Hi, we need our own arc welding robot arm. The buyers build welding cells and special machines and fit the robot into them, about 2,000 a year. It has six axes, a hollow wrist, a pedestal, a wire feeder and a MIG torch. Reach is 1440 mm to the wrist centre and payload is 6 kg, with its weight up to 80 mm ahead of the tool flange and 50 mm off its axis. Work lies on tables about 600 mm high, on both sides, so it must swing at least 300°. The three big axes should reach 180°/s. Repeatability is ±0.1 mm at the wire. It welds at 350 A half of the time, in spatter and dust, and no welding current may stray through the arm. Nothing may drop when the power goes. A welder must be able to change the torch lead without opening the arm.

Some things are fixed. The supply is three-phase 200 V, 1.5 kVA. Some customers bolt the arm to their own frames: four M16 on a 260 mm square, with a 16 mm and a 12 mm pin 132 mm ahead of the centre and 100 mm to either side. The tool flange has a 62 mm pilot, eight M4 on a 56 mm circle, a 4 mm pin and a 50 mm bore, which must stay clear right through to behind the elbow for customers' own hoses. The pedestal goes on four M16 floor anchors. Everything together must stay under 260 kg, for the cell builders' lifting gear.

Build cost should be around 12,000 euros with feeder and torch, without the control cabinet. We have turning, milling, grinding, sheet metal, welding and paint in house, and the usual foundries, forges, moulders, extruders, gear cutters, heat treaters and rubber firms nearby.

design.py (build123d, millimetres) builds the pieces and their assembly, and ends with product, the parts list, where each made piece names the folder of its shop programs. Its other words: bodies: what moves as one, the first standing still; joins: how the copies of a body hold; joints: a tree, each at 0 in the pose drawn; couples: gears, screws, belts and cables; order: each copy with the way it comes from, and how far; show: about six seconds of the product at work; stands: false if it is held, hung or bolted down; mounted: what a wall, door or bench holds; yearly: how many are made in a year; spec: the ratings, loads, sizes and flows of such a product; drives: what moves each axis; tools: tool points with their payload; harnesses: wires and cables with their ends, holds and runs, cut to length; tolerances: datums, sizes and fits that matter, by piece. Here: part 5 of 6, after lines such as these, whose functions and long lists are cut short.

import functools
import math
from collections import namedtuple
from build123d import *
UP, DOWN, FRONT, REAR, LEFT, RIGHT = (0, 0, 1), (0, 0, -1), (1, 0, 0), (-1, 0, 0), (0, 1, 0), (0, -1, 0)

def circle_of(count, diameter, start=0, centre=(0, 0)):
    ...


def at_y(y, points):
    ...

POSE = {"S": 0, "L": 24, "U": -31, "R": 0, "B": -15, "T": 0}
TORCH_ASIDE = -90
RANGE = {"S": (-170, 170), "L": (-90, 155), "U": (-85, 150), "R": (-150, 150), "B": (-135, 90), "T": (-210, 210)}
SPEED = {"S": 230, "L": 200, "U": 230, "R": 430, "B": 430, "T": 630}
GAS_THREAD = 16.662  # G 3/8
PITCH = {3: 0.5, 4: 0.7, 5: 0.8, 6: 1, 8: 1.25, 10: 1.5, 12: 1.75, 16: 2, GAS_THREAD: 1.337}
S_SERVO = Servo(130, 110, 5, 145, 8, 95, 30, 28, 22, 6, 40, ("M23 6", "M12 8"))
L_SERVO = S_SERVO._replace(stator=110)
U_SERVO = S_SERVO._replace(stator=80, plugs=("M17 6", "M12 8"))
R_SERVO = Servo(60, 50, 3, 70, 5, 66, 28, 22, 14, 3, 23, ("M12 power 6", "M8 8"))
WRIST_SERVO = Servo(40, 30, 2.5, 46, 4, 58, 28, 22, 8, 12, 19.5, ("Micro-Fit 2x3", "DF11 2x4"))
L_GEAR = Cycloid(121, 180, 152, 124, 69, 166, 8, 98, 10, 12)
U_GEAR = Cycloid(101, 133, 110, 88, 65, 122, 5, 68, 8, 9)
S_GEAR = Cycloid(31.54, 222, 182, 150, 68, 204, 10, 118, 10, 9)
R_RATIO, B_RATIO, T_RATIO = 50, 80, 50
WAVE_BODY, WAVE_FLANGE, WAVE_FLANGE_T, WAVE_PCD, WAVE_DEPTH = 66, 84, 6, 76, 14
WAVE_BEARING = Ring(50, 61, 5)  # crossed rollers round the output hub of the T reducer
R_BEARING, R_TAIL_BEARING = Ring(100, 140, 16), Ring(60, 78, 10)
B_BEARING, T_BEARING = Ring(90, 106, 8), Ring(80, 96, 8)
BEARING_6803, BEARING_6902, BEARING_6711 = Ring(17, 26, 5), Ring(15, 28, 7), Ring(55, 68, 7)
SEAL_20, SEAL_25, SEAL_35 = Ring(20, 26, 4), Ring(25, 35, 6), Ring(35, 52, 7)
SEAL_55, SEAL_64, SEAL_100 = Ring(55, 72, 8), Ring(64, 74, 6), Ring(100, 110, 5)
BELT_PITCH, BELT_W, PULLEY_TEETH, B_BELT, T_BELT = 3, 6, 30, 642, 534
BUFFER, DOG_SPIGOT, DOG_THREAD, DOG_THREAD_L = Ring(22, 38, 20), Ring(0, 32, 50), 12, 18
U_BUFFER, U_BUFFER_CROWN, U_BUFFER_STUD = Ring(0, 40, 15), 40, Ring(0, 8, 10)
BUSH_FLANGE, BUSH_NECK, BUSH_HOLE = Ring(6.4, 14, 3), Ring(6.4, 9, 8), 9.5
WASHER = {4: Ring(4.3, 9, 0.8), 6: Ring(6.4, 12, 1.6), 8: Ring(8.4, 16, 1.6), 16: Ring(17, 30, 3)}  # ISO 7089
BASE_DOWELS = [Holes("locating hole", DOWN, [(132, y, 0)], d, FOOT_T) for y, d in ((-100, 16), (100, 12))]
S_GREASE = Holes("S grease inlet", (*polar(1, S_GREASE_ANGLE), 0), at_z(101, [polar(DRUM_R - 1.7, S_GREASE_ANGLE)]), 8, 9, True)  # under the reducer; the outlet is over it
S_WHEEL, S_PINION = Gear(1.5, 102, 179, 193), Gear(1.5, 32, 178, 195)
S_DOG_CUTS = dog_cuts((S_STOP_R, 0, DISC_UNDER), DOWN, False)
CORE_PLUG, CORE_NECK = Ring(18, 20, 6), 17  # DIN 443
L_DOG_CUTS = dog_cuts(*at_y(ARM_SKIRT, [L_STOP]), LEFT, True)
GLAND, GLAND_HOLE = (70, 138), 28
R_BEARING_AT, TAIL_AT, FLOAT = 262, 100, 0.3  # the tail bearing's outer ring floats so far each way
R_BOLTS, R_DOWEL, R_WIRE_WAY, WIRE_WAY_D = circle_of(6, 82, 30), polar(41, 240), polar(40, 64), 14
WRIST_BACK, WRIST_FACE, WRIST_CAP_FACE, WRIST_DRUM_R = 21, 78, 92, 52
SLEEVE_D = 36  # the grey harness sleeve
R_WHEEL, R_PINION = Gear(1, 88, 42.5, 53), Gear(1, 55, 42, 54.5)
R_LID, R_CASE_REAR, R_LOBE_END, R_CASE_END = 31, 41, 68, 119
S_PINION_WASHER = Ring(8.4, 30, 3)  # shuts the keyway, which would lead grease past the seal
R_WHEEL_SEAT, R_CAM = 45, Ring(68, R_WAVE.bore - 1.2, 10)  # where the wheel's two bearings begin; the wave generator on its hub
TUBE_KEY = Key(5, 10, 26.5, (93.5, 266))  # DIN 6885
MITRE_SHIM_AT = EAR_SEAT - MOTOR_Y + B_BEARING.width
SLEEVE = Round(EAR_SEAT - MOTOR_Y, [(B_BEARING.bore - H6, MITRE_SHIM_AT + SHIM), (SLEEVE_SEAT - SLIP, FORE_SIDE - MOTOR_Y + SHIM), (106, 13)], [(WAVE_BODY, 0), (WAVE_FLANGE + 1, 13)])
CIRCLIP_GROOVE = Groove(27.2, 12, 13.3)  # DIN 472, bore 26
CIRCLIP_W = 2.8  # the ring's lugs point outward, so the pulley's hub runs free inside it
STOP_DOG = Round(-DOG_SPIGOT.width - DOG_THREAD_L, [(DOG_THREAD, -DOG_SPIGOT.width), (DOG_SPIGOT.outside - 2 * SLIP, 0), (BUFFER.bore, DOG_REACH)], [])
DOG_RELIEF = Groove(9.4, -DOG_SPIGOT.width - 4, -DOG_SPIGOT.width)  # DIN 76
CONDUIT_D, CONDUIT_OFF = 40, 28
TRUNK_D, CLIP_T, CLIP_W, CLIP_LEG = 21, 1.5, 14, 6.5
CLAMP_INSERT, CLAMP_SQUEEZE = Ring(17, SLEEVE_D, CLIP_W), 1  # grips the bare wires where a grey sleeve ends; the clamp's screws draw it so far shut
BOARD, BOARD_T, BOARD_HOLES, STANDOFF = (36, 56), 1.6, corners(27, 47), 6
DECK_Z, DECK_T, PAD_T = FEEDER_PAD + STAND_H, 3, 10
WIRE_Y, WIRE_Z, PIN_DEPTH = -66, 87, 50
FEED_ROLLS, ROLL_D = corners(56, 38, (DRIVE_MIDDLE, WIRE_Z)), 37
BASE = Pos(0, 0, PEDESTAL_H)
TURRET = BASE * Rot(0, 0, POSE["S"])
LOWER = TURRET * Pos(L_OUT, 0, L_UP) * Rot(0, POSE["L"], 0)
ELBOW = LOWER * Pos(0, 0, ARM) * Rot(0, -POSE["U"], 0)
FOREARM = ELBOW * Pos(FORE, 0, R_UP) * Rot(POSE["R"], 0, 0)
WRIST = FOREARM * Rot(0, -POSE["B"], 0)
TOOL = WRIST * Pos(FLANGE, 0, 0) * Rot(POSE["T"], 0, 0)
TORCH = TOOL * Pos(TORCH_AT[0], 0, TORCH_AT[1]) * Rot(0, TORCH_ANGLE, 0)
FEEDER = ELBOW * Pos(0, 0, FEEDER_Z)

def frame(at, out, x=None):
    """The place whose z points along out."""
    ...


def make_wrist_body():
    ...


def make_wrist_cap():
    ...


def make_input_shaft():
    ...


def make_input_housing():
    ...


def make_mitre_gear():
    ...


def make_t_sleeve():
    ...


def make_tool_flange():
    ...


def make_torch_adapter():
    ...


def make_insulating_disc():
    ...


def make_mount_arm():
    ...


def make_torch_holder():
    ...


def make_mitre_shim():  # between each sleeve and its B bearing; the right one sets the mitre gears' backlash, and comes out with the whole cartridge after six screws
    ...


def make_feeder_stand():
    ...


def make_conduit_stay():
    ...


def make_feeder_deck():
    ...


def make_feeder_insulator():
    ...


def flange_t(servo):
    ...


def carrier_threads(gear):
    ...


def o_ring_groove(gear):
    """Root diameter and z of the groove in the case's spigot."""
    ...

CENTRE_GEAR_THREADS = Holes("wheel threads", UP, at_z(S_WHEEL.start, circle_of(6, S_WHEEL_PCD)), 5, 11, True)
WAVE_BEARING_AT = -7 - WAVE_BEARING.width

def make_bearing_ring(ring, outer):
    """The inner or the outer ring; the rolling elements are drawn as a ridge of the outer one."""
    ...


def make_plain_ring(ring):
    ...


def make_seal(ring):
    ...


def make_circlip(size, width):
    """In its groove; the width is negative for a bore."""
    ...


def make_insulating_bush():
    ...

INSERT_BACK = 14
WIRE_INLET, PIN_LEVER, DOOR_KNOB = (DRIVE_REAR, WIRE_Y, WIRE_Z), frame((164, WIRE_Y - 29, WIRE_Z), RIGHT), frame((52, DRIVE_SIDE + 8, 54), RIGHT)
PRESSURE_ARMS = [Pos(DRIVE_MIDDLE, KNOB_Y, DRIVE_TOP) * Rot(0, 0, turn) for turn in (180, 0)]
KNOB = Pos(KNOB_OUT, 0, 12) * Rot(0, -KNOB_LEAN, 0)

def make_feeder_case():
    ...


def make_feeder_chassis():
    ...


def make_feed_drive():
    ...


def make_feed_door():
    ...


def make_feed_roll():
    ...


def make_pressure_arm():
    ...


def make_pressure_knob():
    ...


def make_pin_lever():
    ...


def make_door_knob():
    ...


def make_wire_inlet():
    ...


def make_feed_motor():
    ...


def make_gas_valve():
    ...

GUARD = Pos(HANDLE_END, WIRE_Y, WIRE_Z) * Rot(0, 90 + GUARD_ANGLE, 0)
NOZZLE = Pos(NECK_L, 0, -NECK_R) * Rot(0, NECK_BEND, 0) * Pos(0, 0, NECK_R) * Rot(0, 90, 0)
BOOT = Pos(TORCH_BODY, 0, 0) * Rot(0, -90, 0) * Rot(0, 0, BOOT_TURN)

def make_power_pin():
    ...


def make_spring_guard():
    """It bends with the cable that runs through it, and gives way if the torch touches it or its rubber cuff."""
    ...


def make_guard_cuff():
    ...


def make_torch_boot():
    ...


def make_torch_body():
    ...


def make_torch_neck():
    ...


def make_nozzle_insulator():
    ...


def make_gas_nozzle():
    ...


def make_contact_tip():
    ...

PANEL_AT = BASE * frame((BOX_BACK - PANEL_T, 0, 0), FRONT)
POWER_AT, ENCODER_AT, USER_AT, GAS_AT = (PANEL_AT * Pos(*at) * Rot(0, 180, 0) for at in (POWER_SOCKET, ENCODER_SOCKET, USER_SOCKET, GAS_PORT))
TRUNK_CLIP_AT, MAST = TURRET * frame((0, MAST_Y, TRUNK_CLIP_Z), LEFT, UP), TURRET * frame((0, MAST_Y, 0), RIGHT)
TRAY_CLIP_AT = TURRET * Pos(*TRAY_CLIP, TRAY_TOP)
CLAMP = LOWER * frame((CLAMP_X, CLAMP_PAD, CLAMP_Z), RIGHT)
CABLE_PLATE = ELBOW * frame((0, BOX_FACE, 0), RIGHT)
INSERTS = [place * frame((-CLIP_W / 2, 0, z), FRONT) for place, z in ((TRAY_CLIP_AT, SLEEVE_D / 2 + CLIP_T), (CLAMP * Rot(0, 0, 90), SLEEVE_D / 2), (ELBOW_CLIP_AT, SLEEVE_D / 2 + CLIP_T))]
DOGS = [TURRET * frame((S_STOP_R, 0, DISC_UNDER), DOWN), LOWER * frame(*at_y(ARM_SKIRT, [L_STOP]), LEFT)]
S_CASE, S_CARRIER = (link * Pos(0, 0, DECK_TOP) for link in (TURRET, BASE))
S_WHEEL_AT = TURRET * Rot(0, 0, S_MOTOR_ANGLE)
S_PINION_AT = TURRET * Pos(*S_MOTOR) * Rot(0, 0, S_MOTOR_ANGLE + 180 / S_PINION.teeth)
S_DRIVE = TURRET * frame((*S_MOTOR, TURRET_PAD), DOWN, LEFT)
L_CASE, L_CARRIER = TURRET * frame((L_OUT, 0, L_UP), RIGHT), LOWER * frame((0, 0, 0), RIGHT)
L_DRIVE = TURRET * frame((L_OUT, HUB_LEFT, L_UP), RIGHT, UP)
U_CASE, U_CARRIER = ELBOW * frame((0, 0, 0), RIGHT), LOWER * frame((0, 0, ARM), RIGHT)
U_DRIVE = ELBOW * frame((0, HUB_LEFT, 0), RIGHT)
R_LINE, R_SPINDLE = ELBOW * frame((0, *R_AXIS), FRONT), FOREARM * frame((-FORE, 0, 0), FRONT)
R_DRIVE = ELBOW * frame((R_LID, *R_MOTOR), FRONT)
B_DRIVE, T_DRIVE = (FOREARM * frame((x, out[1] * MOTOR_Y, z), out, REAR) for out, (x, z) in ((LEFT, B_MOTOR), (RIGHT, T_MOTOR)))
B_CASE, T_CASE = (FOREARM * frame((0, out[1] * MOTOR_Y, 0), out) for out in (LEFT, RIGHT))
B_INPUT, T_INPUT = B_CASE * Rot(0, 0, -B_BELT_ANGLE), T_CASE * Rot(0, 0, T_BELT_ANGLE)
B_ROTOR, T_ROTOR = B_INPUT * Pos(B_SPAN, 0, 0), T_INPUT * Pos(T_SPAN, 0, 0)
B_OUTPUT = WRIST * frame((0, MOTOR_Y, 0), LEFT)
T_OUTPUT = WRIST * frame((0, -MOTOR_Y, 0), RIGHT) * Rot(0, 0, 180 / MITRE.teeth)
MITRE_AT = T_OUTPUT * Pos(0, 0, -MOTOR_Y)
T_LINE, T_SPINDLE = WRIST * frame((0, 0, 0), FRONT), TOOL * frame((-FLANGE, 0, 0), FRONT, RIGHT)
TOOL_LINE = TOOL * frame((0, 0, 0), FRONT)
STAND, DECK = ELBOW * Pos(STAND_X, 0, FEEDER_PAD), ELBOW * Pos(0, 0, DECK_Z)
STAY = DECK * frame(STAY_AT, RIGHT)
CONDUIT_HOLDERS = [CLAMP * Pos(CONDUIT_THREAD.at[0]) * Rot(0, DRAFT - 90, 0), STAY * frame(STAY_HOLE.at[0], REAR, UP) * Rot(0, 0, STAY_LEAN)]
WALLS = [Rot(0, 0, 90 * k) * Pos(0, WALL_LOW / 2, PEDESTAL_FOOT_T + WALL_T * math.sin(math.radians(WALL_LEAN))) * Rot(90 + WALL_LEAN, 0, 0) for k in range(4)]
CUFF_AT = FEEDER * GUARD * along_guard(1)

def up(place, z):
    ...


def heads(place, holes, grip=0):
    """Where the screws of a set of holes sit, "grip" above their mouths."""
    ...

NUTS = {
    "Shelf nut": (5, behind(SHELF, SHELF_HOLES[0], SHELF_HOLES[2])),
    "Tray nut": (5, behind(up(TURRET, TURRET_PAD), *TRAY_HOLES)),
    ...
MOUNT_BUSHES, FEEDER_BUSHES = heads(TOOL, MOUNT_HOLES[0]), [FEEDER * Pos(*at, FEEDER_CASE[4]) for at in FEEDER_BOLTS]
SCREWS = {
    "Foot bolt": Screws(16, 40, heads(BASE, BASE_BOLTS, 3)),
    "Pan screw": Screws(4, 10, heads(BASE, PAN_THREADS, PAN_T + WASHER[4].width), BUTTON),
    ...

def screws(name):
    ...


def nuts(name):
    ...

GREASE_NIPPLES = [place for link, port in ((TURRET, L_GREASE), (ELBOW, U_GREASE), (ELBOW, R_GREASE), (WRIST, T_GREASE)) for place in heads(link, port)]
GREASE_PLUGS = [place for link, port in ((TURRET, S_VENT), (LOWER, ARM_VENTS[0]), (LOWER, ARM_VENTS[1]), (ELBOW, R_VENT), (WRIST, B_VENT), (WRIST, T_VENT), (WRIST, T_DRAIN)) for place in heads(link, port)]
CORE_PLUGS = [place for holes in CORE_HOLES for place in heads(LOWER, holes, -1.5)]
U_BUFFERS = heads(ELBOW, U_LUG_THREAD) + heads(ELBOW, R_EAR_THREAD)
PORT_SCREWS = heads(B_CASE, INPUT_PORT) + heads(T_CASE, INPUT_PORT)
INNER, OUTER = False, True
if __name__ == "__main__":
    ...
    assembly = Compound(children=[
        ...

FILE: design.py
        *[place * make_input_shaft() for place in (B_INPUT, T_INPUT)],  # Input shaft
        *[place * make_input_housing() for place in (B_CASE, T_CASE)],  # Input housing
        *[place * make_circlip(CIRCLIP_GROOVE, -CIRCLIP_W) for place in (B_CASE, T_CASE)],  # Circlip
        *[place * frame((0, 0, WAVE_FLANGE_T), DOWN) * make_seal(SEAL_20) for place in (B_CASE, T_CASE)],  # Oil seal 20
        *[up(place, 7) * make_bearing_ring(BEARING_6803, INNER) for place in (B_INPUT, T_INPUT)],  # Input bearing inner ring
        *[up(place, 7) * make_bearing_ring(BEARING_6803, OUTER) for place in (B_CASE, T_CASE)],  # Input bearing outer ring
        *[up(place, -WAVE_DEPTH) * make_bearing_ring(BEARING_6902, INNER) for place in (B_INPUT, T_INPUT)],  # Pilot bearing inner ring
        *[up(place, -WAVE_DEPTH) * make_bearing_ring(BEARING_6902, OUTER) for place in (B_OUTPUT, T_OUTPUT)],  # Pilot bearing outer ring
        *[up(place, SLEEVE.start) * make_bearing_ring(B_BEARING, INNER) for place in (B_CASE, T_CASE)],  # B bearing inner ring
        *[up(place, SLEEVE.start) * make_bearing_ring(B_BEARING, OUTER) for place in (B_OUTPUT, T_OUTPUT)],  # B bearing outer ring

        WRIST * make_wrist_body(),  # Wrist body-1
        MITRE_AT * make_mitre_gear(),  # Mitre gear-1
        *[up(place, MITRE_SHIM_AT) * make_mitre_shim() for place in (B_CASE, T_CASE)],  # Mitre shim
        up(T_OUTPUT, WAVE_BEARING_AT) * make_bearing_ring(WAVE_BEARING, INNER),  # Mitre bearing inner ring-1
        up(T_CASE, WAVE_BEARING_AT) * make_bearing_ring(WAVE_BEARING, OUTER),  # Mitre bearing outer ring-1
        T_SPINDLE * make_t_sleeve(),  # T sleeve-1
        up(T_SPINDLE, 69) * make_bearing_ring(T_BEARING, INNER),  # T bearing inner ring-1
        up(T_LINE, 69) * make_bearing_ring(T_BEARING, OUTER),  # T bearing outer ring-1
        *[place * make_seal(SEAL_64) for place in (up(T_LINE, 24), R_LINE * frame((0, 0, R_CASE_END - 2), DOWN))],  # Oil seal 64
        WRIST * make_wrist_cap(),  # Wrist cap-1
        T_LINE * frame((0, 0, WRIST_CAP_FACE), DOWN) * make_seal(SEAL_100),  # Oil seal 100-1
        T_SPINDLE * make_tool_flange(),  # Tool flange-1

        TOOL_LINE * make_torch_adapter(),  # Torch adapter-1
        TOOL_LINE * make_insulating_disc(),  # Insulating disc-1
        TOOL * make_mount_arm(),  # Mount arm-1
        *[place * make_insulating_bush() for place in MOUNT_BUSHES],  # Mount arm bush
        *[up(place, BUSH_FLANGE.width) * make_plain_ring(WASHER[6]) for place in MOUNT_BUSHES],  # Mount arm washer
        TORCH * make_torch_holder(),  # Torch holder-1
        TORCH * Rot(0, 90, 0) * make_torch_body(),  # Torch body-1
        TORCH * make_torch_neck(),  # Torch neck-1
        TORCH * NOZZLE * make_nozzle_insulator(),  # Nozzle insulator-1
        TORCH * NOZZLE * make_gas_nozzle(),  # Gas nozzle-1
        TORCH * NOZZLE * make_contact_tip(),  # Contact tip-1

        STAND * make_feeder_stand(),  # Feeder stand-1
        DECK * make_feeder_deck(),  # Feeder deck-1
        STAY * make_conduit_stay(),  # Conduit stay-1
        up(DECK, DECK_T) * make_feeder_insulator(),  # Feeder insulator-1
        FEEDER * make_feeder_chassis(),  # Feeder chassis-1
        *[place * make_insulating_bush() for place in FEEDER_BUSHES],  # Feeder bush
        *[up(place, BUSH_FLANGE.width) * make_plain_ring(WASHER[6]) for place in FEEDER_BUSHES],  # Feeder washer
        FEEDER * make_feeder_case(),  # Feeder case-1
        FEEDER * make_feed_drive(),  # Feed drive-1
        FEEDER * make_feed_door(),  # Feed door-1
        FEEDER * DOOR_KNOB * make_door_knob(),  # Door knob-1
        *[FEEDER * frame(at, RIGHT) * make_feed_roll() for at in at_y(WIRE_Y, FEED_ROLLS)],  # Feed roll
        *[FEEDER * place * make_pressure_arm() for place in PRESSURE_ARMS],  # Pressure arm
        *[FEEDER * place * KNOB * make_pressure_knob() for place in PRESSURE_ARMS],  # Pressure knob
        FEEDER * PIN_LEVER * make_pin_lever(),  # Pin lever-1
        FEEDER * frame(WIRE_INLET, REAR) * make_wire_inlet(),  # Wire inlet-1
        FEEDER * make_feed_motor(),  # Feed motor-1
        FEEDER * make_gas_valve(),  # Gas valve-1
        FEEDER * make_power_pin(),  # Power pin-1
        FEEDER * GUARD * make_spring_guard(),  # Spring guard-1
        CUFF_AT * make_guard_cuff(),  # Guard cuff-1
        TORCH * BOOT * make_torch_boot(),  # Torch boot-1


        *nuts("Shelf nut"),  # Shelf nut
        *nuts("Tray nut"),  # Tray nut
        *nuts("Plate nut"),  # Plate nut
        *nuts("Stand nut"),  # Stand nut
        *nuts("Deck nut"),  # Deck nut
        *nuts("Stay nut"),  # Stay nut
        *nuts("Holder nut"),  # Holder nut
        *screws("Foot bolt"),  # Foot bolt
        *screws("Pan screw"),  # Pan screw
        *screws("Panel screw"),  # Panel screw
        *screws("Bulkhead screw"),  # Bulkhead screw
        *screws("User inlet screw"),  # User inlet screw
        *screws("Earth screw"),  # Earth screw
        *screws("Earth bolt"),  # Earth bolt
        *screws("Shelf screw"),  # Shelf screw
        *screws("Board screw"),  # Board screw
        *screws("Shelf clip screw"),  # Shelf clip screw
        *screws("S carrier bolt"),  # S carrier bolt
        *screws("S case bolt"),  # S case bolt
        *screws("S wheel screw"),  # S wheel screw
        *screws("S pinion screw"),  # S pinion screw
        *screws("S motor screw"),  # S motor screw
        *screws("Blanking screw"),  # Blanking screw
        *screws("Tray screw"),  # Tray screw
        *screws("Mast screw"),  # Mast screw
        *screws("Trunk clip screw"),  # Trunk clip screw
        *screws("Tray clip screw"),  # Tray clip screw
        *screws("Trough screw"),  # Trough screw
        *screws("Hood screw"),  # Hood screw
        *screws("L case screw"),  # L case screw
        *screws("L motor screw"),  # L motor screw
        *screws("L input screw"),  # L input screw
        *screws("L carrier bolt"),  # L carrier bolt
        *screws("U carrier bolt"),  # U carrier bolt
        *screws("Clamp screw"),  # Clamp screw
        *screws("Conduit holder screw"),  # Conduit holder screw
        *screws("Zero plate screw"),  # Zero plate screw
        *screws("U case screw"),  # U case screw
        *screws("U motor screw"),  # U motor screw
        *screws("U input screw"),  # U input screw
        *screws("Zero fork screw"),  # Zero fork screw
        *screws("Round cover screw"),  # Round cover screw
        *screws("Cable plate screw"),  # Cable plate screw
        *screws("Cable cover screw"),  # Cable cover screw
        *screws("Elbow clip screw"),  # Elbow clip screw
        *screws("User outlet screw"),  # User outlet screw
        *screws("Bearing ring screw"),  # Bearing ring screw
        *screws("Gear case screw"),  # Gear case screw
        *screws("Gear lid screw"),  # Gear lid screw
        *screws("Relief screw"),  # Relief screw
        *screws("R output screw"),  # R output screw
        *screws("R motor screw"),  # R motor screw
        *screws("R pinion screw"),  # R pinion screw
        *screws("Forearm bolt"),  # Forearm bolt
        *screws("B mount screw"),  # B mount screw
        *screws("T mount screw"),  # T mount screw
        *screws("B motor screw"),  # B motor screw
        *screws("T motor screw"),  # T motor screw
        *screws("B sleeve screw"),  # B sleeve screw
        *screws("T sleeve screw"),  # T sleeve screw
        *screws("B housing screw"),  # B housing screw
        *screws("T housing screw"),  # T housing screw
        *screws("B output screw"),  # B output screw
        *screws("T output screw"),  # T output screw
        *screws("Pulley screw"),  # Pulley screw
        *screws("Left cover screw"),  # Left cover screw
        *screws("Right cover screw"),  # Right cover screw
        *screws("Cap screw"),  # Cap screw
        *screws("Flange screw"),  # Flange screw
        *screws("Adapter screw"),  # Adapter screw
        *screws("Mount arm screw"),  # Mount arm screw
        *screws("Knuckle bolt"),  # Knuckle bolt
        *screws("Pinch bolt"),  # Pinch bolt
        *screws("Stand screw"),  # Stand screw
        *screws("Deck screw"),  # Deck screw
        *screws("Stay screw"),  # Stay screw
        *screws("Feeder screw"),  # Feeder screw
    ])


# ================================================================ the product
BLUE, BLACK, STEEL, ZINC, DARK = "#1d44cc paint", "#17191a paint", "steel", "zinc steel", "blackened steel"
A356, AL6061 = "aluminium A356", "aluminium 6061-T6"
S235, C45, PHENOLIC = "mild steel S235", "steel C45", "phenolic laminate"
MADE = [
    ("Pedestal foot, Pedestal wall, Pedestal top, Feeder stand, Feeder deck, Conduit stay", S235, BLACK),
    ("Base", "cast iron", BLUE),
    ("Turret, Lower arm, Elbow housing, Forearm, Wrist body, Wrist cap, R gear case", A356, BLUE),
    ("Left cover, Right cover, Cable cover, Cable hood, Cable trough, Harness clamp", "aluminium A380", BLUE),
    ("Connector panel, Cable tray, Cable plate, Round cover", S235, BLUE),
    ("Battery shelf, Cable mast, Motor mount, Zero plate, Zero fork", S235, ZINC),
    ("Sleeve shim, Mitre shim", "stainless spring steel 301", "stainless steel"),
    ("R gear lid", AL6061, BLUE),
    ("Cable tube, Guide tube, R flange, R hub, R clamp ring, Reducer sleeve, Input shaft, Tool flange", C45, STEEL),
    ("Stop dog", "structural steel S355", DARK),
    ("S wheel, S pinion, R wheel, R pinion, Mitre gear, T sleeve", "alloy steel 42CrMo4", STEEL),
    ("Input housing, Torch adapter, Mount arm, Torch holder", AL6061, "aluminium"),
    ("Insulating disc, Feeder insulator", PHENOLIC, "black plastic"),
    ("Cable pan", "PA6 V0", "black plastic"),
    ("Coil liner, Coil drum", "acetal (POM)", "white plastic"),
    ("Trunk seal, Spout seal", "rubber CR", "black rubber"),
    ("Battery board", "FR4", "green plastic"),
]


def point(place, at=(0, 0, 0)):
    return [round(v, 4) for v in (place * Pos(*at)).position]


def way(place, direction=UP):
    return [round(v, 7) for v in (place * Pos(*direction)).position - place.position]


def bought(name, grams, material=STEEL, finish=STEEL, **more):
    return {"bought": name, "material": material, "finish": finish, "grams": grams, **more}


def thread(d, start, end, male=False, at=(0, 0)):
    return {"male": male, "d": d, "pitch": PITCH[d], "from": [*at, start], "to": [*at, end]}


def threads(holes):
    return [{**thread(holes.d, 0, 0), "from": list(at), "to": point(frame(at, holes.out), (0, 0, -holes.depth))} for at in holes.at]


def servo_pieces(prefix, name, servo, *grams):
    stator, rotor, brake, encoder = grams
    flange_threads = [thread(servo.screw, 0, -flange_t(servo), at=at) for at in circle_of(2, servo.pcd, 45)] if servo is WRIST_SERVO else []
    shaft_threads = [thread(servo.screw, servo.shaft_l, servo.shaft_l - 2.5 * servo.screw)]
    return {
        f"{prefix} motor stator": bought(name, stator, "aluminium", BLACK, threads=flange_threads),
        f"{prefix} motor rotor": bought(name, rotor, threads=shaft_threads),
        f"{prefix} motor brake": bought(name, brake, finish=BLACK),
        f"{prefix} motor encoder": bought(name, encoder, "aluminium", BLACK),
    }


def servo_name(watts):
    torque, peak, brake = {1300: (8.3, 23, 19), 850: (5.4, 14, 12), 450: (2.9, 8.9, 8), 400: (1.27, 4.4, 1.3), 100: (0.32, 1.1, 0.5)}[watts]
    rated, top = (1500, 4500) if watts > 400 else (3000, 6000)
    return f"AC servo motor 200 V {watts} W, {torque} N m at {rated} rpm, for short times {peak} N m or {top} rpm, with 24 V spring brake of {brake} N m and absolute encoder"


def cycloid_pieces(axis, gear, rating, case, carrier, bearing):
    name = f"two-stage cycloidal reducer {gear.ratio}:1, {rating} N m, with main bearings, output seal and input gear"
    drive = {"S centre gear": bought(name, 630, threads=threads(CENTRE_GEAR_THREADS))} if gear is S_GEAR else {f"{axis} input gear": bought(name, 230)}
    return {
        f"{axis} reducer case": bought(name, case, finish=STEEL if gear is S_GEAR else BLUE),
        f"{axis} reducer carrier": bought(name, carrier, threads=threads(carrier_threads(gear))),
        f"{axis} main bearing": bought(name, bearing),
        f"{axis} O-ring": {"bought": f"ORING {round(o_ring_groove(gear)[0])}x2"},
        **drive,
    }


def strain_wave_pieces(axis, name, *weights):
    return {f"{axis} {part}": bought(name, grams) for part, grams in zip(("circular spline", "flexspline", "wave generator"), weights)}


def bearing_pieces(prefix, name, grams=None):
    return {f"{prefix} bearing {ring} ring": bought(name, round(share * grams)) if grams else {"bought": name} for ring, share in (("inner", 0.42), ("outer", 0.58))}


def sized(kind, ring):
    return f"{kind} {ring.bore} x {ring.outside} x {ring.width}"


R_SET, B_SET, T_UNIT = (f"{kind}, size {size}, {ratio}:1, flanges to the robot maker's order" for kind, size, ratio in (
    ("hollow flat strain wave reducer set", 40, R_RATIO), ("flat strain wave reducer set", 20, B_RATIO), ("flat strain wave reducer with crossed roller output bearing", 20, T_RATIO)))
WIRE_FEEDER = "four-roll MIG feeder unit 24 V 100 W with gas valve"
MIG_TORCH, TORCH_LEAD = "air-cooled robotic MIG torch 350 A with 22 degree neck", "torch power pin 350 A with kink guard"
BULKHEAD = "heavy-duty bulkhead connector, size 10 B, 42 poles, 250 V 10 A"
POWER_BULKHEAD = "heavy-duty bulkhead connector, size 16 B, 250 V, 6 poles of 40 A, 36 of 16 A and a leading earth contact"
MADE_THREADS = {"Stop dog": [thread(DOG_THREAD, DOG_RELIEF.start, STOP_DOG.start, True)], "Turret": threads(S_DOG_CUTS[1]), "Lower arm": threads(L_DOG_CUTS[1])}
PIECES = {
    **{name: {"folder": name.lower().replace(" ", "_"), "material": material, "finish": finish, **({"threads": MADE_THREADS[name]} if name in MADE_THREADS else {})}
       for names, material, finish in MADE for name in names.split(", ")},
    **{name: {"bought": f"{each.standard} M{each.d}x{each.length}"} for name, each in SCREWS.items()},
    **servo_pieces("S", servo_name(850), S_SERVO, 3900, 1500, 1800, 300),
    **servo_pieces("L", servo_name(1300), L_SERVO, 5000, 1900, 1800, 300),
    **servo_pieces("U", servo_name(450), U_SERVO, 2800, 1100, 1800, 300),
    **servo_pieces("R", servo_name(400), R_SERVO, 800, 300, 400, 100),
    **servo_pieces("Wrist", servo_name(100), WRIST_SERVO, 290, 110, 160, 40),
    **cycloid_pieces("S", S_GEAR, 490, 4700, 8100, 580),
    **cycloid_pieces("L", L_GEAR, 600, 2600, 5300, 380),
    **cycloid_pieces("U", U_GEAR, 245, 1200, 2000, 180),
    **strain_wave_pieces("R", R_SET, 600, 125, 220),
    **strain_wave_pieces("B", B_SET, 270, 70, 65),
    **strain_wave_pieces("T", T_UNIT, 270, 70, 65),
    **bearing_pieces("R", sized("sealed crossed roller bearing", R_BEARING), 830),
    **bearing_pieces("Tail", sized("ball bearing 6812,", R_TAIL_BEARING), 105),
    **bearing_pieces("B", sized("sealed thin-section ball bearing", B_BEARING), 110),
    **bearing_pieces("Wheel", sized("ball bearing 6711,", BEARING_6711), 50),
    **bearing_pieces("T", sized("crossed roller bearing", T_BEARING), 110),
    **bearing_pieces("Input", "BEARING 6803"),
    **bearing_pieces("Pilot", "BEARING 6902"),
    **bearing_pieces("Mitre", T_UNIT, 32),
    **{f"Oil seal {ring.bore}": bought(sized(f"rotary shaft seal, {rubber},", ring), grams, f"rubber {rubber}", "black rubber") for ring, grams, rubber in (  # FKM in the sizes that run at a motor's speed
        (SEAL_20, 2, "FKM"), (SEAL_25, 6, "FKM"), (SEAL_35, 14, "FKM"), (SEAL_55, 24, "FKM"), (SEAL_64, 12, "NBR"), (SEAL_100, 16, "NBR"))},
    "Pulley": bought(f"toothed pulley, {PULLEY_TEETH} teeth of {BELT_PITCH} mm, flanged, D-bore 8", 16, "aluminium", "aluminium"),
    **{f"{axis} belt": bought(f"toothed belt {length}-{BELT_PITCH}M-{BELT_W}", 9, "rubber CR", "black rubber", flexible=True) for axis, length in (("B", B_BELT), ("T", T_BELT))},
    "Circlip": bought("inverted internal circlip JV 26 x 1.2, lugs outward, for a groove of 27.2 x 1.3", 2, "spring steel", DARK, flexible=True),
    "Wheel snap ring": bought("snap ring for a bore of 68, 2.3 x 1.2", 4, "spring steel", DARK, flexible=True),
    "Tube snap ring": bought("snap ring for a shaft of 55, 2.3 x 1.2", 4, "spring steel", DARK, flexible=True),
    "Key": bought(f"parallel key DIN 6885 A {TUBE_KEY.width} x {TUBE_KEY.width} x {TUBE_KEY.length}", 2),
    "Dowel": {"bought": "ISO2338 5x16"},
    "Small dowel": {"bought": "ISO2338 4x12"},
    "Diamond pin": bought("diamond dowel pin 5 x 16, shank r6, hardened and ground", 2),
    "Small diamond pin": bought("diamond dowel pin 4 x 12, shank r6, hardened and ground", 1),
    **{f"Base pin {holes.d}": {"bought": f"ISO2338 {holes.d}x30"} for holes in BASE_DOWELS},
    **{name: {"bought": f"CLINCH M{d}"} for name, (d, _) in NUTS.items()},
    **{f"{name} washer": {"bought": f"ISO7089 M{d}"} for name, d in (("Foot", 16), ("Earth", 8), ("Pan", 4), ("B mount", 4), ("T mount", 4), ("Mount arm", 6), ("Feeder", 6))},
    **{f"{name} bush": bought("insulating shoulder washer M6, 14 x 3, neck 9 x 8", 1, PHENOLIC, "black plastic") for name in ("Mount arm", "Feeder")},
    "S pinion washer": bought(sized("shaft end washer", S_PINION_WASHER), 15),
    "R pinion washer": bought("shaft end washer 5.3 x 20 x 1.5", 3),
    "Buffer": bought(sized("buffer sleeve, 90 Shore A,", BUFFER), 18, "rubber NBR", "black rubber"),
    "U buffer": bought(f"crowned stop buffer {U_BUFFER.outside} x {U_BUFFER.width}, polyurethane of 90 Shore A on steel, stud M{U_BUFFER_STUD.outside} x {U_BUFFER_STUD.width}", 40, "rubber PU", "black rubber",
                       threads=[thread(U_BUFFER_STUD.outside, 0, -U_BUFFER_STUD.width, True)]),
    "S grease nipple": bought("grease nipple DIN 71412 A, M8", 5, finish=ZINC, threads=[thread(8, 0, -5.5, True)]),
    "Grease nipple": bought("grease nipple DIN 71412 A, M6", 3, finish=ZINC, threads=[thread(6, 0, -5.5, True)]),
    "Grease plug": {"bought": "ISO4026 M6x6"},
    "Port screw": bought("screw plug M5 with a sealing face", 2, finish=ZINC, threads=[thread(5, 0, -3.5, True)]),
    "Bulkhead housing": bought(BULKHEAD, 80, "aluminium", "grey paint"),
    "Contact insert": bought(BULKHEAD, 90, "PC", "grey plastic"),
    "Power housing": bought(POWER_BULKHEAD, 100, "aluminium", "grey paint"),
    "Power insert": bought(POWER_BULKHEAD, 130, "PC", "grey plastic"),
    "User socket": bought("circular flange socket, 19 poles, 7 A, with screw cap", 45, "aluminium", "aluminium"),

    "Gas union": bought("bulkhead union G 3/8 to hose 6, plugged", 70, "brass", "brass", threads=[thread(GAS_THREAD, 0, -INSERT_BACK, True)]),
    "Gas union nut": bought("thin nut G 3/8 for a bulkhead union", 6, "brass", "brass", threads=[thread(GAS_THREAD, 0, 5)]),
    "Standoff": bought(f"hexagon standoff M3 x {STANDOFF}, male and female", 1, "brass", "brass", threads=[thread(3, 0, -5, True), thread(3, STANDOFF, 0.6)]),
    "Backup cell": bought("lithium cell ER18505 with leads, 3.6 V 4 Ah", 32, finish="#6a3fa0 plastic"),
    **{name: bought(f"P-clip DIN 3016 for {d} mm, band 12 wide, rubber-lined, M5", grams, finish=ZINC) for name, d, grams in (("Cell clip", 18, 9), ("Small clip", TRUNK_D, 10), ("Large clip", SLEEVE_D, 16))},
    "Clamp insert": bought(sized("slit rubber insert for cable clamps,", CLAMP_INSERT), 13, "rubber NBR", "black rubber"),
    "Grommet": bought(f"slit sleeve grommet 11 x {GLAND_HOLE}", 12, "rubber NBR", "black rubber"),
    "Tube grommet": bought("sleeve grommet 40 x 49", 12, "rubber NBR", "black rubber"),
    "Hub grommet": bought(f"slit sleeve grommet 10 x {WIRE_WAY_D}", 2, "rubber NBR", "black rubber"),
    "Window grommet": bought("edge grommet for 3 mm sheet, 68 x 72", 3, "rubber EPDM", "black rubber"),
    "Core plug": bought(f"cup plug DIN 443, {CORE_PLUG.outside}", 5, finish=BLUE),
    "Hole plug": bought("hole plug 12", 1, "rubber NBR", "black rubber"),
    "Conduit holder": bought(f"holder for corrugated conduit {CONDUIT_D}", 20, "PA6", "black plastic"),
    "Torch body": bought(MIG_TORCH, 650, "PA6-GF30", "black plastic"),
    "Torch boot": bought(MIG_TORCH, 15, "rubber CR", "black rubber"),
    "Torch neck": bought(MIG_TORCH, 380, "stainless steel", "stainless steel"),
    "Nozzle insulator": bought(MIG_TORCH, 6, "bakelite", "black plastic"),
    "Gas nozzle": bought(MIG_TORCH, 95, "copper", "chrome"),
    "Contact tip": bought(MIG_TORCH, 55, "copper", "copper"),
    "Power pin": bought(TORCH_LEAD, 750, "PA6-GF30", "black plastic"),
    "Spring guard": bought(TORCH_LEAD, 90, "spring steel", DARK, flexible=True),
    "Guard cuff": bought(TORCH_LEAD, 50, "rubber CR", "black rubber"),
    "Feeder chassis": bought(WIRE_FEEDER, 630, "aluminium", BLACK),
    "Feeder case": bought(WIRE_FEEDER, 570, "aluminium", "#0a74c8 paint"),
    "Feed drive": bought(WIRE_FEEDER, 1700, "aluminium", "aluminium", threads=[{**thread(8, 0, 0), "from": point(PIN_LEVER, (0, 0, -2)), "to": point(PIN_LEVER, (0, 0, -19))}]),
    "Feed door": bought(WIRE_FEEDER, 110, "PC", "#c9c6bd plastic"),
    "Feed roll": bought(WIRE_FEEDER, 120),
    "Pressure arm": bought(WIRE_FEEDER, 200, "aluminium", "aluminium"),
    "Pressure knob": bought(WIRE_FEEDER, 50, "PA6", "black plastic"),
    "Door knob": bought(WIRE_FEEDER, 8, "PA6", "black plastic"),
    "Pin lever": bought(WIRE_FEEDER, 50, "zinc", BLACK, threads=[thread(8, 0, -18, True)]),
    "Wire inlet": bought(WIRE_FEEDER, 60, "brass", "brass"),
    "Feed motor": bought(WIRE_FEEDER, 2900),
    "Gas valve": bought(WIRE_FEEDER, 200, "brass", "brass"),
}

COUNT = {
    **{name: len(each.places) for name, each in SCREWS.items()},
    **dict.fromkeys(("Pedestal wall", "Foot washer", "Pan washer", "Standoff", "Feed roll", "Mount arm bush", "Mount arm washer", "Feeder bush", "Feeder washer"), 4),
    **{name: len(places) for name, (_, places) in NUTS.items()},
    **dict.fromkeys(("B mount washer", "T mount washer"), 3),
    **dict.fromkeys(("Wheel bearing inner ring", "Wheel bearing outer ring", "Oil seal 20", "S main bearing", "L main bearing", "U main bearing", "Key", "Core plug", "U buffer", "Sleeve shim", "Mitre shim", "Pressure arm", "Pressure knob", "C clamp"), 2),
    **dict.fromkeys(("Motor mount", "Wrist motor stator", "Wrist motor brake", "Wrist motor encoder", "Reducer sleeve", "Input housing", "Circlip", "Input bearing outer ring", "B bearing inner ring", "B bearing outer ring"), 2),
}


def copies(names):
    """A name without a number stands for all its copies."""
    return [copy for name in names.split(", ") for copy in ([f"{name}-{k + 1}" for k in range(COUNT.get(name, 1))] if name in PIECES else [name])]


def motor_case(axis):
    return f"{axis} motor stator, {axis} motor brake, {axis} motor encoder"


def reducer_case(axis):
    return f"{axis} reducer case, {axis} main bearing"


FEEDER_PARTS = "Feeder chassis, Feeder case, Feed drive, Feed door, Door knob, Feed roll, Pressure arm, Pressure knob, Pin lever, Wire inlet, Feed motor, Gas valve"
NECK_PARTS = "Torch neck, Nozzle insulator, Gas nozzle, Contact tip"
BODIES = {
    "base": "Base",
    "turret": f"Turret, {reducer_case('S')}, S O-ring, S case bolt, Oil seal 55-1, Oil seal 55-2, {motor_case('S')}, S motor screw, Stop dog-1, Buffer-1, Cable tray, Tray nut, Tray screw, Cable trough, Trough screw, Cable hood, Hood screw, "
              f"Cable mast, Trunk seal, Mast screw, Small clip-2, Trunk clip screw, Large clip-1, Clamp insert-1, Tray clip screw, Grease nipple-1, Grease plug-1, Blanking screw, "
              f"{reducer_case('L')}, L O-ring, L case screw, Oil seal 35-1, {motor_case('L')}, L motor screw",
    "lower arm": "Lower arm, Core plug, L reducer carrier, L carrier bolt, U reducer carrier, U carrier bolt, Stop dog-2, Buffer-2, Grease plug-2, Grease plug-3, "
                 "Harness clamp, Clamp insert-2, Clamp screw, Conduit holder-1, Conduit holder screw-1, Zero plate, Zero plate screw",
    "elbow": f"Elbow housing, {reducer_case('U')}, U O-ring, U case screw, Oil seal 35-2, {motor_case('U')}, U motor screw, Grease nipple-2, Grease nipple-3, Grease plug-4, Zero fork, Zero fork screw, Round cover, Round cover screw, "
             "Cable plate, Cable plate screw, Plate nut, Spout seal, Coil liner, Window grommet, Cable cover, Cable cover screw, Large clip-2, Clamp insert-3, Elbow clip screw, Grommet, User socket-2, User outlet screw, Gas union-2, R gear case, Gear case screw, R gear lid, Gear lid screw, Relief screw, U buffer, "
             f"Dowel-1, Diamond pin, Oil seal 55-3, Oil seal 64-2, Oil seal 25, {motor_case('R')}, R motor screw, R circular spline, R bearing outer ring, R clamp ring, Bearing ring screw, Tail bearing outer ring, "
             "Feeder stand, Stand nut, Stand screw, Feeder deck, Deck nut, Deck screw, Conduit stay, Stay nut, Stay screw, Holder nut, Conduit holder-2, Conduit holder screw-2, "
             f"Feeder insulator, Feeder bush, Feeder washer, Feeder screw, {FEEDER_PARTS}, Power pin, Spring guard, Guard cuff",
    "forearm": "Forearm, Forearm bolt, Dowel-8, R flexspline, R output screw, R flange, Wheel bearing inner ring, Tube snap ring, Oil seal 20, Mitre bearing outer ring, "
               "Guide tube, Coil drum, Key, R hub, Hub grommet, R bearing inner ring, Tail bearing inner ring, Hole plug, Left cover, Left cover screw, Right cover, Right cover screw, Motor mount, "
               "B mount screw, T mount screw, Wrist motor stator, Wrist motor brake, Wrist motor encoder, B motor screw, T motor screw, B belt, T belt, Reducer sleeve, B sleeve screw, T sleeve screw, "
               "B mount washer, T mount washer, Sleeve shim, Mitre shim, B circular spline, T circular spline, Input housing, B housing screw, T housing screw, Circlip, Input bearing outer ring, B bearing inner ring, Port screw-1, Port screw-2",
    "wrist": "Wrist body, B flexspline, B output screw, Pilot bearing outer ring-1, B bearing outer ring, T bearing outer ring, Oil seal 64-1, Wrist cap, Cap screw, Oil seal 100, "
             "Small diamond pin, Grease nipple-4, Grease plug-5, Grease plug-6, Grease plug-7",
    "flange": "Tool flange, Flange screw, T sleeve, Small dowel-1, Small dowel-2, T bearing inner ring, Torch adapter, Adapter screw, Insulating disc, Mount arm, Mount arm bush, Mount arm washer, Mount arm screw, "
              f"Dowel-2, Dowel-3, Dowel-4, Dowel-5, Dowel-6, Dowel-7, Torch holder, Knuckle bolt, Pinch bolt, Torch body, Torch boot, {NECK_PARTS}",
    "S wheel": "S centre gear, S wheel, S wheel screw",
    "S rotor": "S motor rotor, S pinion, S pinion washer, S pinion screw",
    "L rotor": "L motor rotor, L input gear, L input screw",
    "U rotor": "U motor rotor, U input gear, U input screw",
    "R wheel": "R wheel, R wave generator, Wheel bearing outer ring, Wheel snap ring",
    "R rotor": "R motor rotor, R pinion, R pinion washer, R pinion screw",
    "B rotor": "Wrist motor rotor-1, Pulley-1, Pulley screw-1",
    "T rotor": "Wrist motor rotor-2, Pulley-2, Pulley screw-2",
    "B input": "Input shaft-1, B wave generator, Input bearing inner ring-1, Pilot bearing inner ring-1, Pulley-3, Pulley screw-3",
    "T input": "Input shaft-2, T wave generator, Input bearing inner ring-2, Pilot bearing inner ring-2, Pulley-4, Pulley screw-4",
    "T mitre": "Mitre gear, Mitre bearing inner ring, T flexspline, T output screw, Pilot bearing outer ring-2",
}

# Seals, cup plugs, dowels and clinch nuts are drawn at their nominal size; their oversize comes with them.
# The outer rings of the R and T bearings are clamped; that of the tail bearing floats.
# The B bearings are pressed into the wrist by their outer rings; the sleeves slide into the inner rings, and the shims set the two against each other.
PRESSED = {
    "Pedestal top": "Base pin 16, Base pin 12",
    "Base": "Cable tube",
    "Cable tube": "Tube grommet",
    "Turret": "Oil seal 55-1, Oil seal 55-2, Oil seal 35-1, Trunk seal",
    "Lower arm": "Core plug",
    "Elbow housing": "Oil seal 35-2, Grommet",
    "R gear case": "Oil seal 64-2, Dowel-1, Diamond pin",
    "R gear lid": "Oil seal 55-3, Oil seal 25",
    "Guide tube": "R flange, R hub, Tail bearing inner ring, Wheel bearing inner ring, Key",
    "R wheel": "R wave generator, Wheel bearing outer ring",
    "R hub": "R bearing inner ring, Hub grommet, Dowel-8",
    "Forearm": "Hole plug",
    "Cable plate": "Window grommet, Plate nut, Spout seal",
    "Battery shelf": "Shelf nut",
    "Cable tray": "Tray nut",
    "Feeder stand": "Stand nut",
    "Feeder deck": "Deck nut, Stay nut",
    "Conduit stay": "Holder nut",
    "Input housing-1": "Oil seal 20-1",
    "Input housing-2": "Oil seal 20-2",
    "Input shaft-1": "B wave generator, Input bearing inner ring-1, Pilot bearing inner ring-1",
    "Input shaft-2": "T wave generator, Input bearing inner ring-2, Pilot bearing inner ring-2",
    "Wrist body": "Oil seal 64-1, B bearing outer ring, Small diamond pin",
    "T sleeve": "T bearing inner ring, Small dowel-1",
    "Tool flange": "Small dowel-2",
    "Wrist cap": "Oil seal 100",
    "Torch adapter": "Dowel-4, Dowel-5",
    "Mount arm": "Dowel-2, Dowel-3, Dowel-6, Dowel-7",
}
JOINS = [
    *([copy, *copies(seat), "press"] for seat, names in PRESSED.items() for copy in copies(names)),
    *([f"Pedestal wall-{k + 1}", other, "weld"] for k in range(4) for other in ("Pedestal foot-1", "Pedestal top-1", f"Pedestal wall-{(k + 1) % 4 + 1}")),
    ["Torch holder-1", "Torch body-1", "clamp"],
    ["Cell clip-1", "Backup cell-1", "clamp"],
    ["Large clip-1", "Clamp insert-1", "clamp"], ["Harness clamp-1", "Clamp insert-2", "glue"], ["Large clip-2", "Clamp insert-3", "clamp"],
    *([f"Buffer-{k}", f"Stop dog-{k}", "glue"] for k in (1, 2)),
]


def hinge(name, on, moves, place, direction=UP, at=(0, 0, 0)):
    limits = {"range": [end - POSE[name] for end in RANGE[name]]} if name in RANGE else {}
    return {"name": name, "type": "hinge", "on": on, "moves": moves, "at": point(place, at), "axis": way(place, direction), **limits}


JOINTS = [
    hinge("S", "base", "turret", S_CASE),
    hinge("L", "turret", "lower arm", LOWER, LEFT),
    hinge("U", "lower arm", "elbow", ELBOW, RIGHT),
    hinge("R", "elbow", "forearm", up(R_LINE, R_BEARING_AT)),
    {**hinge("B", "forearm", "wrist", WRIST, RIGHT), "after": {"T": TORCH_ASIDE}},
    hinge("T", "wrist", "flange", TOOL, FRONT),
    *(hinge(body, on, body, place) for body, on, place in (
        ("S wheel", "turret", up(S_WHEEL_AT, S_WHEEL.start)), ("S rotor", "turret", up(S_PINION_AT, S_WHEEL.start)), ("L rotor", "turret", L_DRIVE), ("U rotor", "elbow", U_DRIVE),
        ("R wheel", "elbow", up(R_LINE, R_WHEEL_SEAT)), ("R rotor", "elbow", R_DRIVE), ("B input", "forearm", B_INPUT), ("B rotor", "forearm", B_ROTOR),
        ("T mitre", "wrist", T_OUTPUT), ("T input", "forearm", T_INPUT), ("T rotor", "forearm", T_ROTOR))),
]


def couple(follows, drive, between, **how):
    return {"follows": follows, "drive": drive, "between": copies(between), **how}


COUPLES = [
    couple("S wheel", "S", "S centre gear, S reducer carrier", ratio=-S_GEAR.ratio, unit=True),
    couple("S rotor", "S wheel", "S pinion, S wheel", ratio=-S_WHEEL.teeth / S_PINION.teeth),
    couple("L rotor", "L", "L input gear, L reducer carrier", ratio=-L_GEAR.ratio, unit=True),
    couple("U rotor", "U", "U input gear, U reducer carrier", ratio=-U_GEAR.ratio, unit=True),
    couple("R wheel", "R", "R wave generator, R flexspline", ratio=-R_RATIO, unit=True),
    couple("R rotor", "R wheel", "R pinion, R wheel", ratio=-R_WHEEL.teeth / R_PINION.teeth),
    couple("B input", "B", "B wave generator, B flexspline", ratio=B_RATIO, unit=True),
    couple("B rotor", "B input", "Pulley-1, Pulley-3", belt="B belt-1"),
    couple("T mitre", "T", "Mitre gear, T sleeve", ratio=-1),
    couple("T input", "T mitre", "T wave generator, T flexspline", ratio=-T_RATIO, unit=True),
    couple("T rotor", "T input", "Pulley-2, Pulley-4", belt="T belt-1"),
]

# Rated and peak torque at the joint: the motor's, times the ratio and 0.8; the amplifiers hold it to what reducers, keys and bearings bear.
# Rated torque is borne without end up to the motor's rated speed; full speed is reached for moments between seams, with less torque.
# In the worst pose, with payload, the peak starts S and L at 550 degrees/s2, U at 900 and the wrist at over 4000.
DRIVES = [
    {"joint": axis, "by": [f"{motor} motor stator-{k}", f"{motor} motor rotor-{k}"], "rated": rated, "peak": peak, "speed": SPEED[axis], "brake": True, **({"with": "B"} if axis == "T" else {})}
    for axis, motor, k, rated, peak in (("S", "S", 1, 430, 1110), ("L", "L", 1, 600, 1500), ("U", "U", 1, 230, 610), ("R", "R", 1, 40, 100), ("B", "Wrist", 1, 20, 51), ("T", "Wrist", 2, 12, 24))
]


# ---------------------------------------------------------------- order of assembly
def put(names, place=None, direction=UP, travel=120):
    return {"put": copies(names), **({"from": way(place, direction), "travel": travel} if place else {})}


def put_by(names, place, *moves):
    return {"put": copies(names), "path": [way(place, move) for move in moves]}


def screw_in(name, only=None):
    each = SCREWS[name]
    return put(f"{name}-{only}" if only else name, each.places[only - 1 if only else 0], travel=each.length + 30)


def group(name, first, *steps):
    return {"group": name, "steps": [put(first), *steps]}


def reducer_unit(axis, place):
    return group(f"{axis} reducer", f"{reducer_case(axis)}, {axis} reducer carrier" + (", S centre gear" if axis == "S" else ""), put(f"{axis} O-ring", place, UP if axis == "S" else DOWN, 40))


def main_drive(axis, place):
    unit = group(f"{axis} drive", f"{motor_case(axis)}, {axis} motor rotor", put(f"{axis} input gear", place), screw_in(f"{axis} input screw"))
    return unit, put(f"@{axis} drive", place, DOWN, 200), screw_in(f"{axis} motor screw")


def bearing(name, k=1):
    return f"{name} bearing inner ring-{k}, {name} bearing outer ring-{k}"


def plug_in(name, places, *numbers):
    return [put(f"{name}-{k}", places[k - 1], travel=20) for k in numbers]


def nipples(*numbers):
    return plug_in("Grease nipple", GREASE_NIPPLES, *numbers)


def plugs(*numbers):
    return plug_in("Grease plug", GREASE_PLUGS, *numbers)


def stop_dog(k):
    return put(f"Stop dog-{k}", DOGS[k - 1]), put(f"Buffer-{k}", DOGS[k - 1])


def wrist_input(axis, k, case):
    """The shaft is pressed into its bearing on the bench, and goes into the reducer with its housing."""
    return (
        screw_in(f"{axis} output screw"),
        group(f"{axis} housing", f"Input housing-{k}", put(f"Oil seal 20-{k}", case, DOWN), put(bearing("Input", k), case), put(f"Circlip-{k}", case), *plug_in("Port screw", PORT_SCREWS, k)),
        group(f"{axis} input", f"Input shaft-{k}", put(f"{axis} wave generator", case), put(bearing("Pilot", k), case, DOWN), put(f"@{axis} housing", case)),
        put(f"@{axis} input", case), screw_in(f"{axis} housing screw"),
    )


def shims(k, case):
    return put(f"Sleeve shim-{k}", case, DOWN), put(f"Mitre shim-{k}", case, DOWN)


def wrist_drive(axis, k, case, drive):
    """The motor, pulleys and belt in one prong. The reducer's pulley goes on inside the belt; then the motor is drawn back and screwed tight."""
    return (
        group(f"{axis} drive", ", ".join(f"Wrist motor {part}-{k}" for part in ("stator", "rotor", "brake", "encoder")),
              put(f"Motor mount-{k}", drive), screw_in(f"{axis} motor screw"), put(f"Pulley-{k}", drive), screw_in("Pulley screw", k)),
        put(f"@{axis} drive", drive, travel=200), group(f"{axis} pulley and belt", f"Pulley-{k + 2}", put(f"{axis} belt", case)),
        put(f"@{axis} pulley and belt", case), screw_in("Pulley screw", k + 2), put(f"{axis} mount washer", drive), screw_in(f"{axis} mount screw"),
    )


# The arm is built on an open stand that holds it by its foot, and goes onto the pedestal whole.
ARM_ORDER = [
    reducer_unit("S", S_CASE),
    put("Turret"), put("Oil seal 55-1", TURRET, DOWN), put("Oil seal 35-1", TURRET, RIGHT), *stop_dog(1), screw_in("Blanking screw"),
    group("S gearing", "@S reducer", put("S wheel", TURRET), screw_in("S wheel screw")), put("@S gearing", TURRET, DOWN), screw_in("S case bolt"),
    put("Base", BASE, DOWN, 200), screw_in("S carrier bolt"), put("Cable tube", BASE, DOWN, 250), put("Tube grommet", BASE, DOWN),
    put_by("Earth washer", BASE, (0, 0, 10), (0, 100, 0)), screw_in("Earth bolt"), put("Oil seal 55-2", TURRET),
    group("S drive", f"{motor_case('S')}, S motor rotor", put("S pinion", S_DRIVE), put("S pinion washer", S_DRIVE), screw_in("S pinion screw")),
    put("@S drive", TURRET, travel=400), screw_in("S motor screw"),
    *plug_in("S grease nipple", heads(BASE, S_GREASE), 1), *nipples(1), *plugs(1),

    reducer_unit("L", L_CASE), put("@L reducer", L_CASE, travel=250), screw_in("L case screw"),
    group("lower arm", "Lower arm", *plug_in("Core plug", CORE_PLUGS, 1, 2), *stop_dog(2), *plugs(2, 3), put("Zero plate", LOWER, LEFT), screw_in("Zero plate screw")),
    put("@lower arm", L_CASE, travel=250), screw_in("L carrier bolt"), *main_drive("L", L_DRIVE),

    reducer_unit("U", U_CASE),
    group("R spindle", "Guide tube", put("Coil drum", R_LINE), put("Key-2", R_SPINDLE, FRONT), put("R hub", R_LINE), put("Hub grommet", R_LINE, DOWN, 30), put(bearing("R"), R_LINE), put("Dowel-8", R_LINE)),
    group("R motor", f"{motor_case('R')}, R motor rotor", put("R gear lid", R_LINE), screw_in("R motor screw"), put("Oil seal 55-3, Oil seal 25", R_LINE), *nipples(3),
          put("R pinion", R_LINE), put("R pinion washer", R_LINE), screw_in("R pinion screw")),
    group("R input", "R wheel", put("R wave generator", R_LINE), *(put(bearing("Wheel", k), R_LINE, DOWN) for k in (2, 1)), put("Wheel snap ring", R_LINE, DOWN)),
    group("R gear case", "R gear case", put("Oil seal 64-2, Dowel-1, Diamond pin", R_LINE, DOWN), *plugs(4)),
    group("elbow", "Elbow housing", put("Oil seal 35-2", ELBOW, RIGHT), put("@U reducer", U_CASE, travel=200), screw_in("U case screw"),
          *nipples(2), put("Zero fork", ELBOW, LEFT), screw_in("Zero fork screw"),
          put("User socket-2, Gas union-2", ELBOW, DOWN), screw_in("User outlet screw"),
          put("Coil liner", R_LINE), put("@R spindle", R_LINE, travel=300), put("R clamp ring", R_LINE), screw_in("Bearing ring screw"),
          put("@R gear case", R_LINE, DOWN), put(bearing("Tail"), R_LINE, DOWN), put_by("Key-1", R_SPINDLE, (4, 0, 0), (0, 0, -90)), put("R flange", R_LINE, DOWN),
          put("R flexspline", R_LINE, DOWN), screw_in("R output screw"), put("R circular spline", R_LINE, DOWN), screw_in("Gear case screw"),
          put("@R input", R_LINE, DOWN), put("Tube snap ring", R_LINE, DOWN), put("@R motor", R_LINE, DOWN, 40), screw_in("Gear lid screw"), screw_in("Relief screw"),
          *plug_in("U buffer", U_BUFFERS, 1, 2)),
    put("@elbow", ELBOW, LEFT, 200), screw_in("U carrier bolt"), *main_drive("U", U_DRIVE),

    put("Forearm", R_LINE), screw_in("Forearm bolt"), put("Hole plug", R_LINE),
    group("T spindle", "T sleeve", put(bearing("T"), T_LINE), put("Small dowel-1", T_LINE)),
    group("tool flange", "Tool flange", put("Small dowel-2", T_LINE)),
    group("wrist", "Wrist body", put("Oil seal 64-1", T_LINE), *nipples(4), *plugs(5, 6, 7), put("@T spindle", T_LINE), put("Wrist cap", T_LINE), screw_in("Cap screw"), put("Oil seal 100", T_LINE),
          put("@tool flange", T_LINE), screw_in("Flange screw"), put("Small diamond pin", B_CASE), put(bearing("B", 1), B_CASE), put(bearing("B", 2), T_CASE)),
    group("B sleeve", "Reducer sleeve-1", *shims(1, B_CASE)),
    group("T cartridge", "Reducer sleeve-2", *shims(2, T_CASE), put(f"T circular spline, T flexspline, {bearing('Mitre')}", T_CASE), put("Mitre gear", T_CASE, DOWN), *wrist_input("T", 2, T_CASE)),
    put("@wrist", FOREARM, FRONT, 200), put("@B sleeve", B_CASE), put("@T cartridge", T_CASE), screw_in("B sleeve screw"), screw_in("T sleeve screw"),  # the wrist is let go once both sleeves carry it
    put("B circular spline, B flexspline", B_CASE), *wrist_input("B", 1, B_CASE),

    group("tray", "Cable tray", put("Tray nut-1, Tray nut-2, Tray nut-3, Tray nut-4", TURRET, DOWN), put("Tray nut-5, Tray nut-6", TURRET, RIGHT), put("Cable trough", TURRET, DOWN), screw_in("Trough screw")),
    group("plate", "Cable plate", put("Plate nut", CABLE_PLATE, DOWN)), put("@plate", CABLE_PLATE), screw_in("Cable plate screw"), put("Window grommet", CABLE_PLATE),
    group("mast", "Cable mast", put("Trunk seal", TURRET, DOWN)), put("@mast", TURRET, travel=170), put_by("@tray", TURRET, (0, 0, 15), (0, -300, 0)), screw_in("Tray screw"), screw_in("Mast screw"),
    group("shelf", "Battery shelf", put("Shelf nut-1, Shelf nut-2", BASE, DOWN), put("Shelf nut-3, Shelf nut-4", BASE, FRONT),
          put("Standoff", BASE), put("Battery board", BASE), screw_in("Board screw"), put("Small clip-1, Cell clip", BASE), put("Backup cell", BASE, FRONT), screw_in("Shelf clip screw")),
    group("panel", "Connector panel", put("Power housing, Power insert", POWER_AT), put("Bulkhead housing, Contact insert", POWER_AT), screw_in("Bulkhead screw"),
          put("User socket-1, Gas union-1", POWER_AT), screw_in("User inlet screw"), put("Gas union nut", PANEL_AT), screw_in("Earth screw"), put("@shelf", PANEL_AT), screw_in("Shelf screw")),
    put("@panel", POWER_AT, travel=200), screw_in("Panel screw"), put("Cable pan", BASE, DOWN), put("Pan washer", BASE, DOWN), screw_in("Pan screw"),
    put("Small clip-2", TRUNK_CLIP_AT, travel=40), screw_in("Trunk clip screw"),
    group("tray clip", "Large clip-1", put("Clamp insert-1", INSERTS[0])), put("@tray clip", TRAY_CLIP_AT), screw_in("Tray clip screw"),
    group("clamp", "Harness clamp", put("Conduit holder-1", CONDUIT_HOLDERS[0]), screw_in("Conduit holder screw", 1), put("Clamp insert-2", CLAMP, DOWN)), put("@clamp", CLAMP), screw_in("Clamp screw"),
    group("elbow clip", "Large clip-2", put("Clamp insert-3", INSERTS[2])), put("@elbow clip", CABLE_PLATE), screw_in("Elbow clip screw"), put("Spout seal", CABLE_PLATE), put("Grommet", ELBOW, REAR, 20),
    *wrist_drive("B", 1, B_CASE, B_DRIVE), *wrist_drive("T", 2, T_CASE, T_DRIVE),
    put("Cable hood", TURRET), screw_in("Hood screw"), put("Cable cover", CABLE_PLATE), screw_in("Cable cover screw"), put("Round cover", ELBOW, LEFT), screw_in("Round cover screw"),
    put("Left cover", B_CASE), screw_in("Left cover screw"), put("Right cover", T_CASE), screw_in("Right cover screw"),
]
ORDER = [
    put("Pedestal foot"), *(put(f"Pedestal wall-{k + 1}", wall, DOWN) for k, wall in enumerate(WALLS)), put("Pedestal top", BASE), put("Base pin 16, Base pin 12", BASE),
    {"group": "arm", "steps": ARM_ORDER}, put("@arm", BASE),
    *(put_by(f"Foot {name}-{k}, Foot {name}-{k + 1}", BASE, (0, 0, lift), (x, 0, 0)) for name, lift in (("washer", 10), ("bolt", 50)) for k, x in ((1, 200), (3, -200))),

    group("stand", "Feeder stand", put("Stand nut", ELBOW, DOWN)), put("@stand", ELBOW), screw_in("Stand screw"),
    group("deck", "Feeder deck", put("Deck nut", ELBOW, DOWN), put("Stay nut", ELBOW, LEFT, 20)), put("@deck", ELBOW), screw_in("Deck screw"),
    put("Feeder insulator", ELBOW), put(FEEDER_PARTS, ELBOW), put("Feeder bush", ELBOW), put("Feeder washer", ELBOW), screw_in("Feeder screw"),
    group("stay", "Conduit stay", put("Holder nut", STAY, FRONT), put("Conduit holder-2", CONDUIT_HOLDERS[1]), screw_in("Conduit holder screw", 2)), put("@stay", STAY), screw_in("Stay screw"),
    put("Torch adapter", TOOL_LINE), screw_in("Adapter screw"), put("Dowel-4, Dowel-5", TOOL_LINE), put("Insulating disc", TOOL_LINE),
    group("mount", "Mount arm", put("Dowel-6, Dowel-7", TOOL_LINE, DOWN), put("Dowel-2, Dowel-3", TORCH)), put("@mount", TOOL_LINE),
    put("Mount arm bush", TOOL_LINE), put("Mount arm washer", TOOL_LINE), screw_in("Mount arm screw"), put("Torch holder", TORCH), screw_in("Knuckle bolt"),
    put("Torch body, Torch boot", TORCH, REAR), screw_in("Pinch bolt"), put(NECK_PARTS, TORCH, FRONT), put("Power pin, Spring guard, Guard cuff", FEEDER, FRONT, 60),
]


# ---------------------------------------------------------------- wiring
# The controller stands in a cabinet of its own (3 x 200 V, 1.5 kVA); its cables end at the base's panel.
# Power connector: U, V, W and earth of each motor from its own servo amplifier (amps without end and at peak: S 6.9 and 17, L 8 and 28 on the 40 A poles;
#   U 3.8 and 11, R 2.5 and 8.5, B and T 0.9 and 2.9 on 16 A poles), and 24 V for each brake from its own output (0.4 A on S, L and U, 0.3 A on R, B and T).
# Encoder connector: 5 V at 0.15 A, a serial pair and the screen of each encoder's cable, from the encoder input of its amplifier.
# Backup: 3.6 V from the lithium cell through the battery board (fuse, diode, resistors), 36 uA for each encoder while the controller is off.
# The mains fuses and the amplifiers' current limits are in the cabinet. The leading earth contact goes to the panel's earth screw, the foot has a second earth bolt, and each motor's earth wire bonds its link.
# Stop buttons, gate and enabling switch open the cabinet's two contactors: the amplifiers lose their supply, and the springs apply all brakes.
# User sockets: 18 conductors and a gas hose from the base to the elbow, capped at both ends.
# Welding source: arc current (350 A half of the time, which heats as 250 A do), 24 V at 4 A for the feed motor, 24 V at 0.3 A for the gas valve and the tachometer's pair, in the conduit.
# The welding wire comes from the cell's drum to the feeder's brass inlet, and the arc current goes back by the cell's work lead; neither belongs to the robot.
DRIVE_PLACES = {"S": (S_DRIVE, S_SERVO), "L": (L_DRIVE, L_SERVO), "U": (U_DRIVE, U_SERVO), "R": (R_DRIVE, R_SERVO), "B": (B_DRIVE, WRIST_SERVO), "T": (T_DRIVE, WRIST_SERVO)}
MOTOR_WIRES = {"S": (16, 6.9), "L": (16, 8), "U": (18, 3.8), "R": (22, 2.5), "B": (22, 0.9), "T": (22, 0.9)}
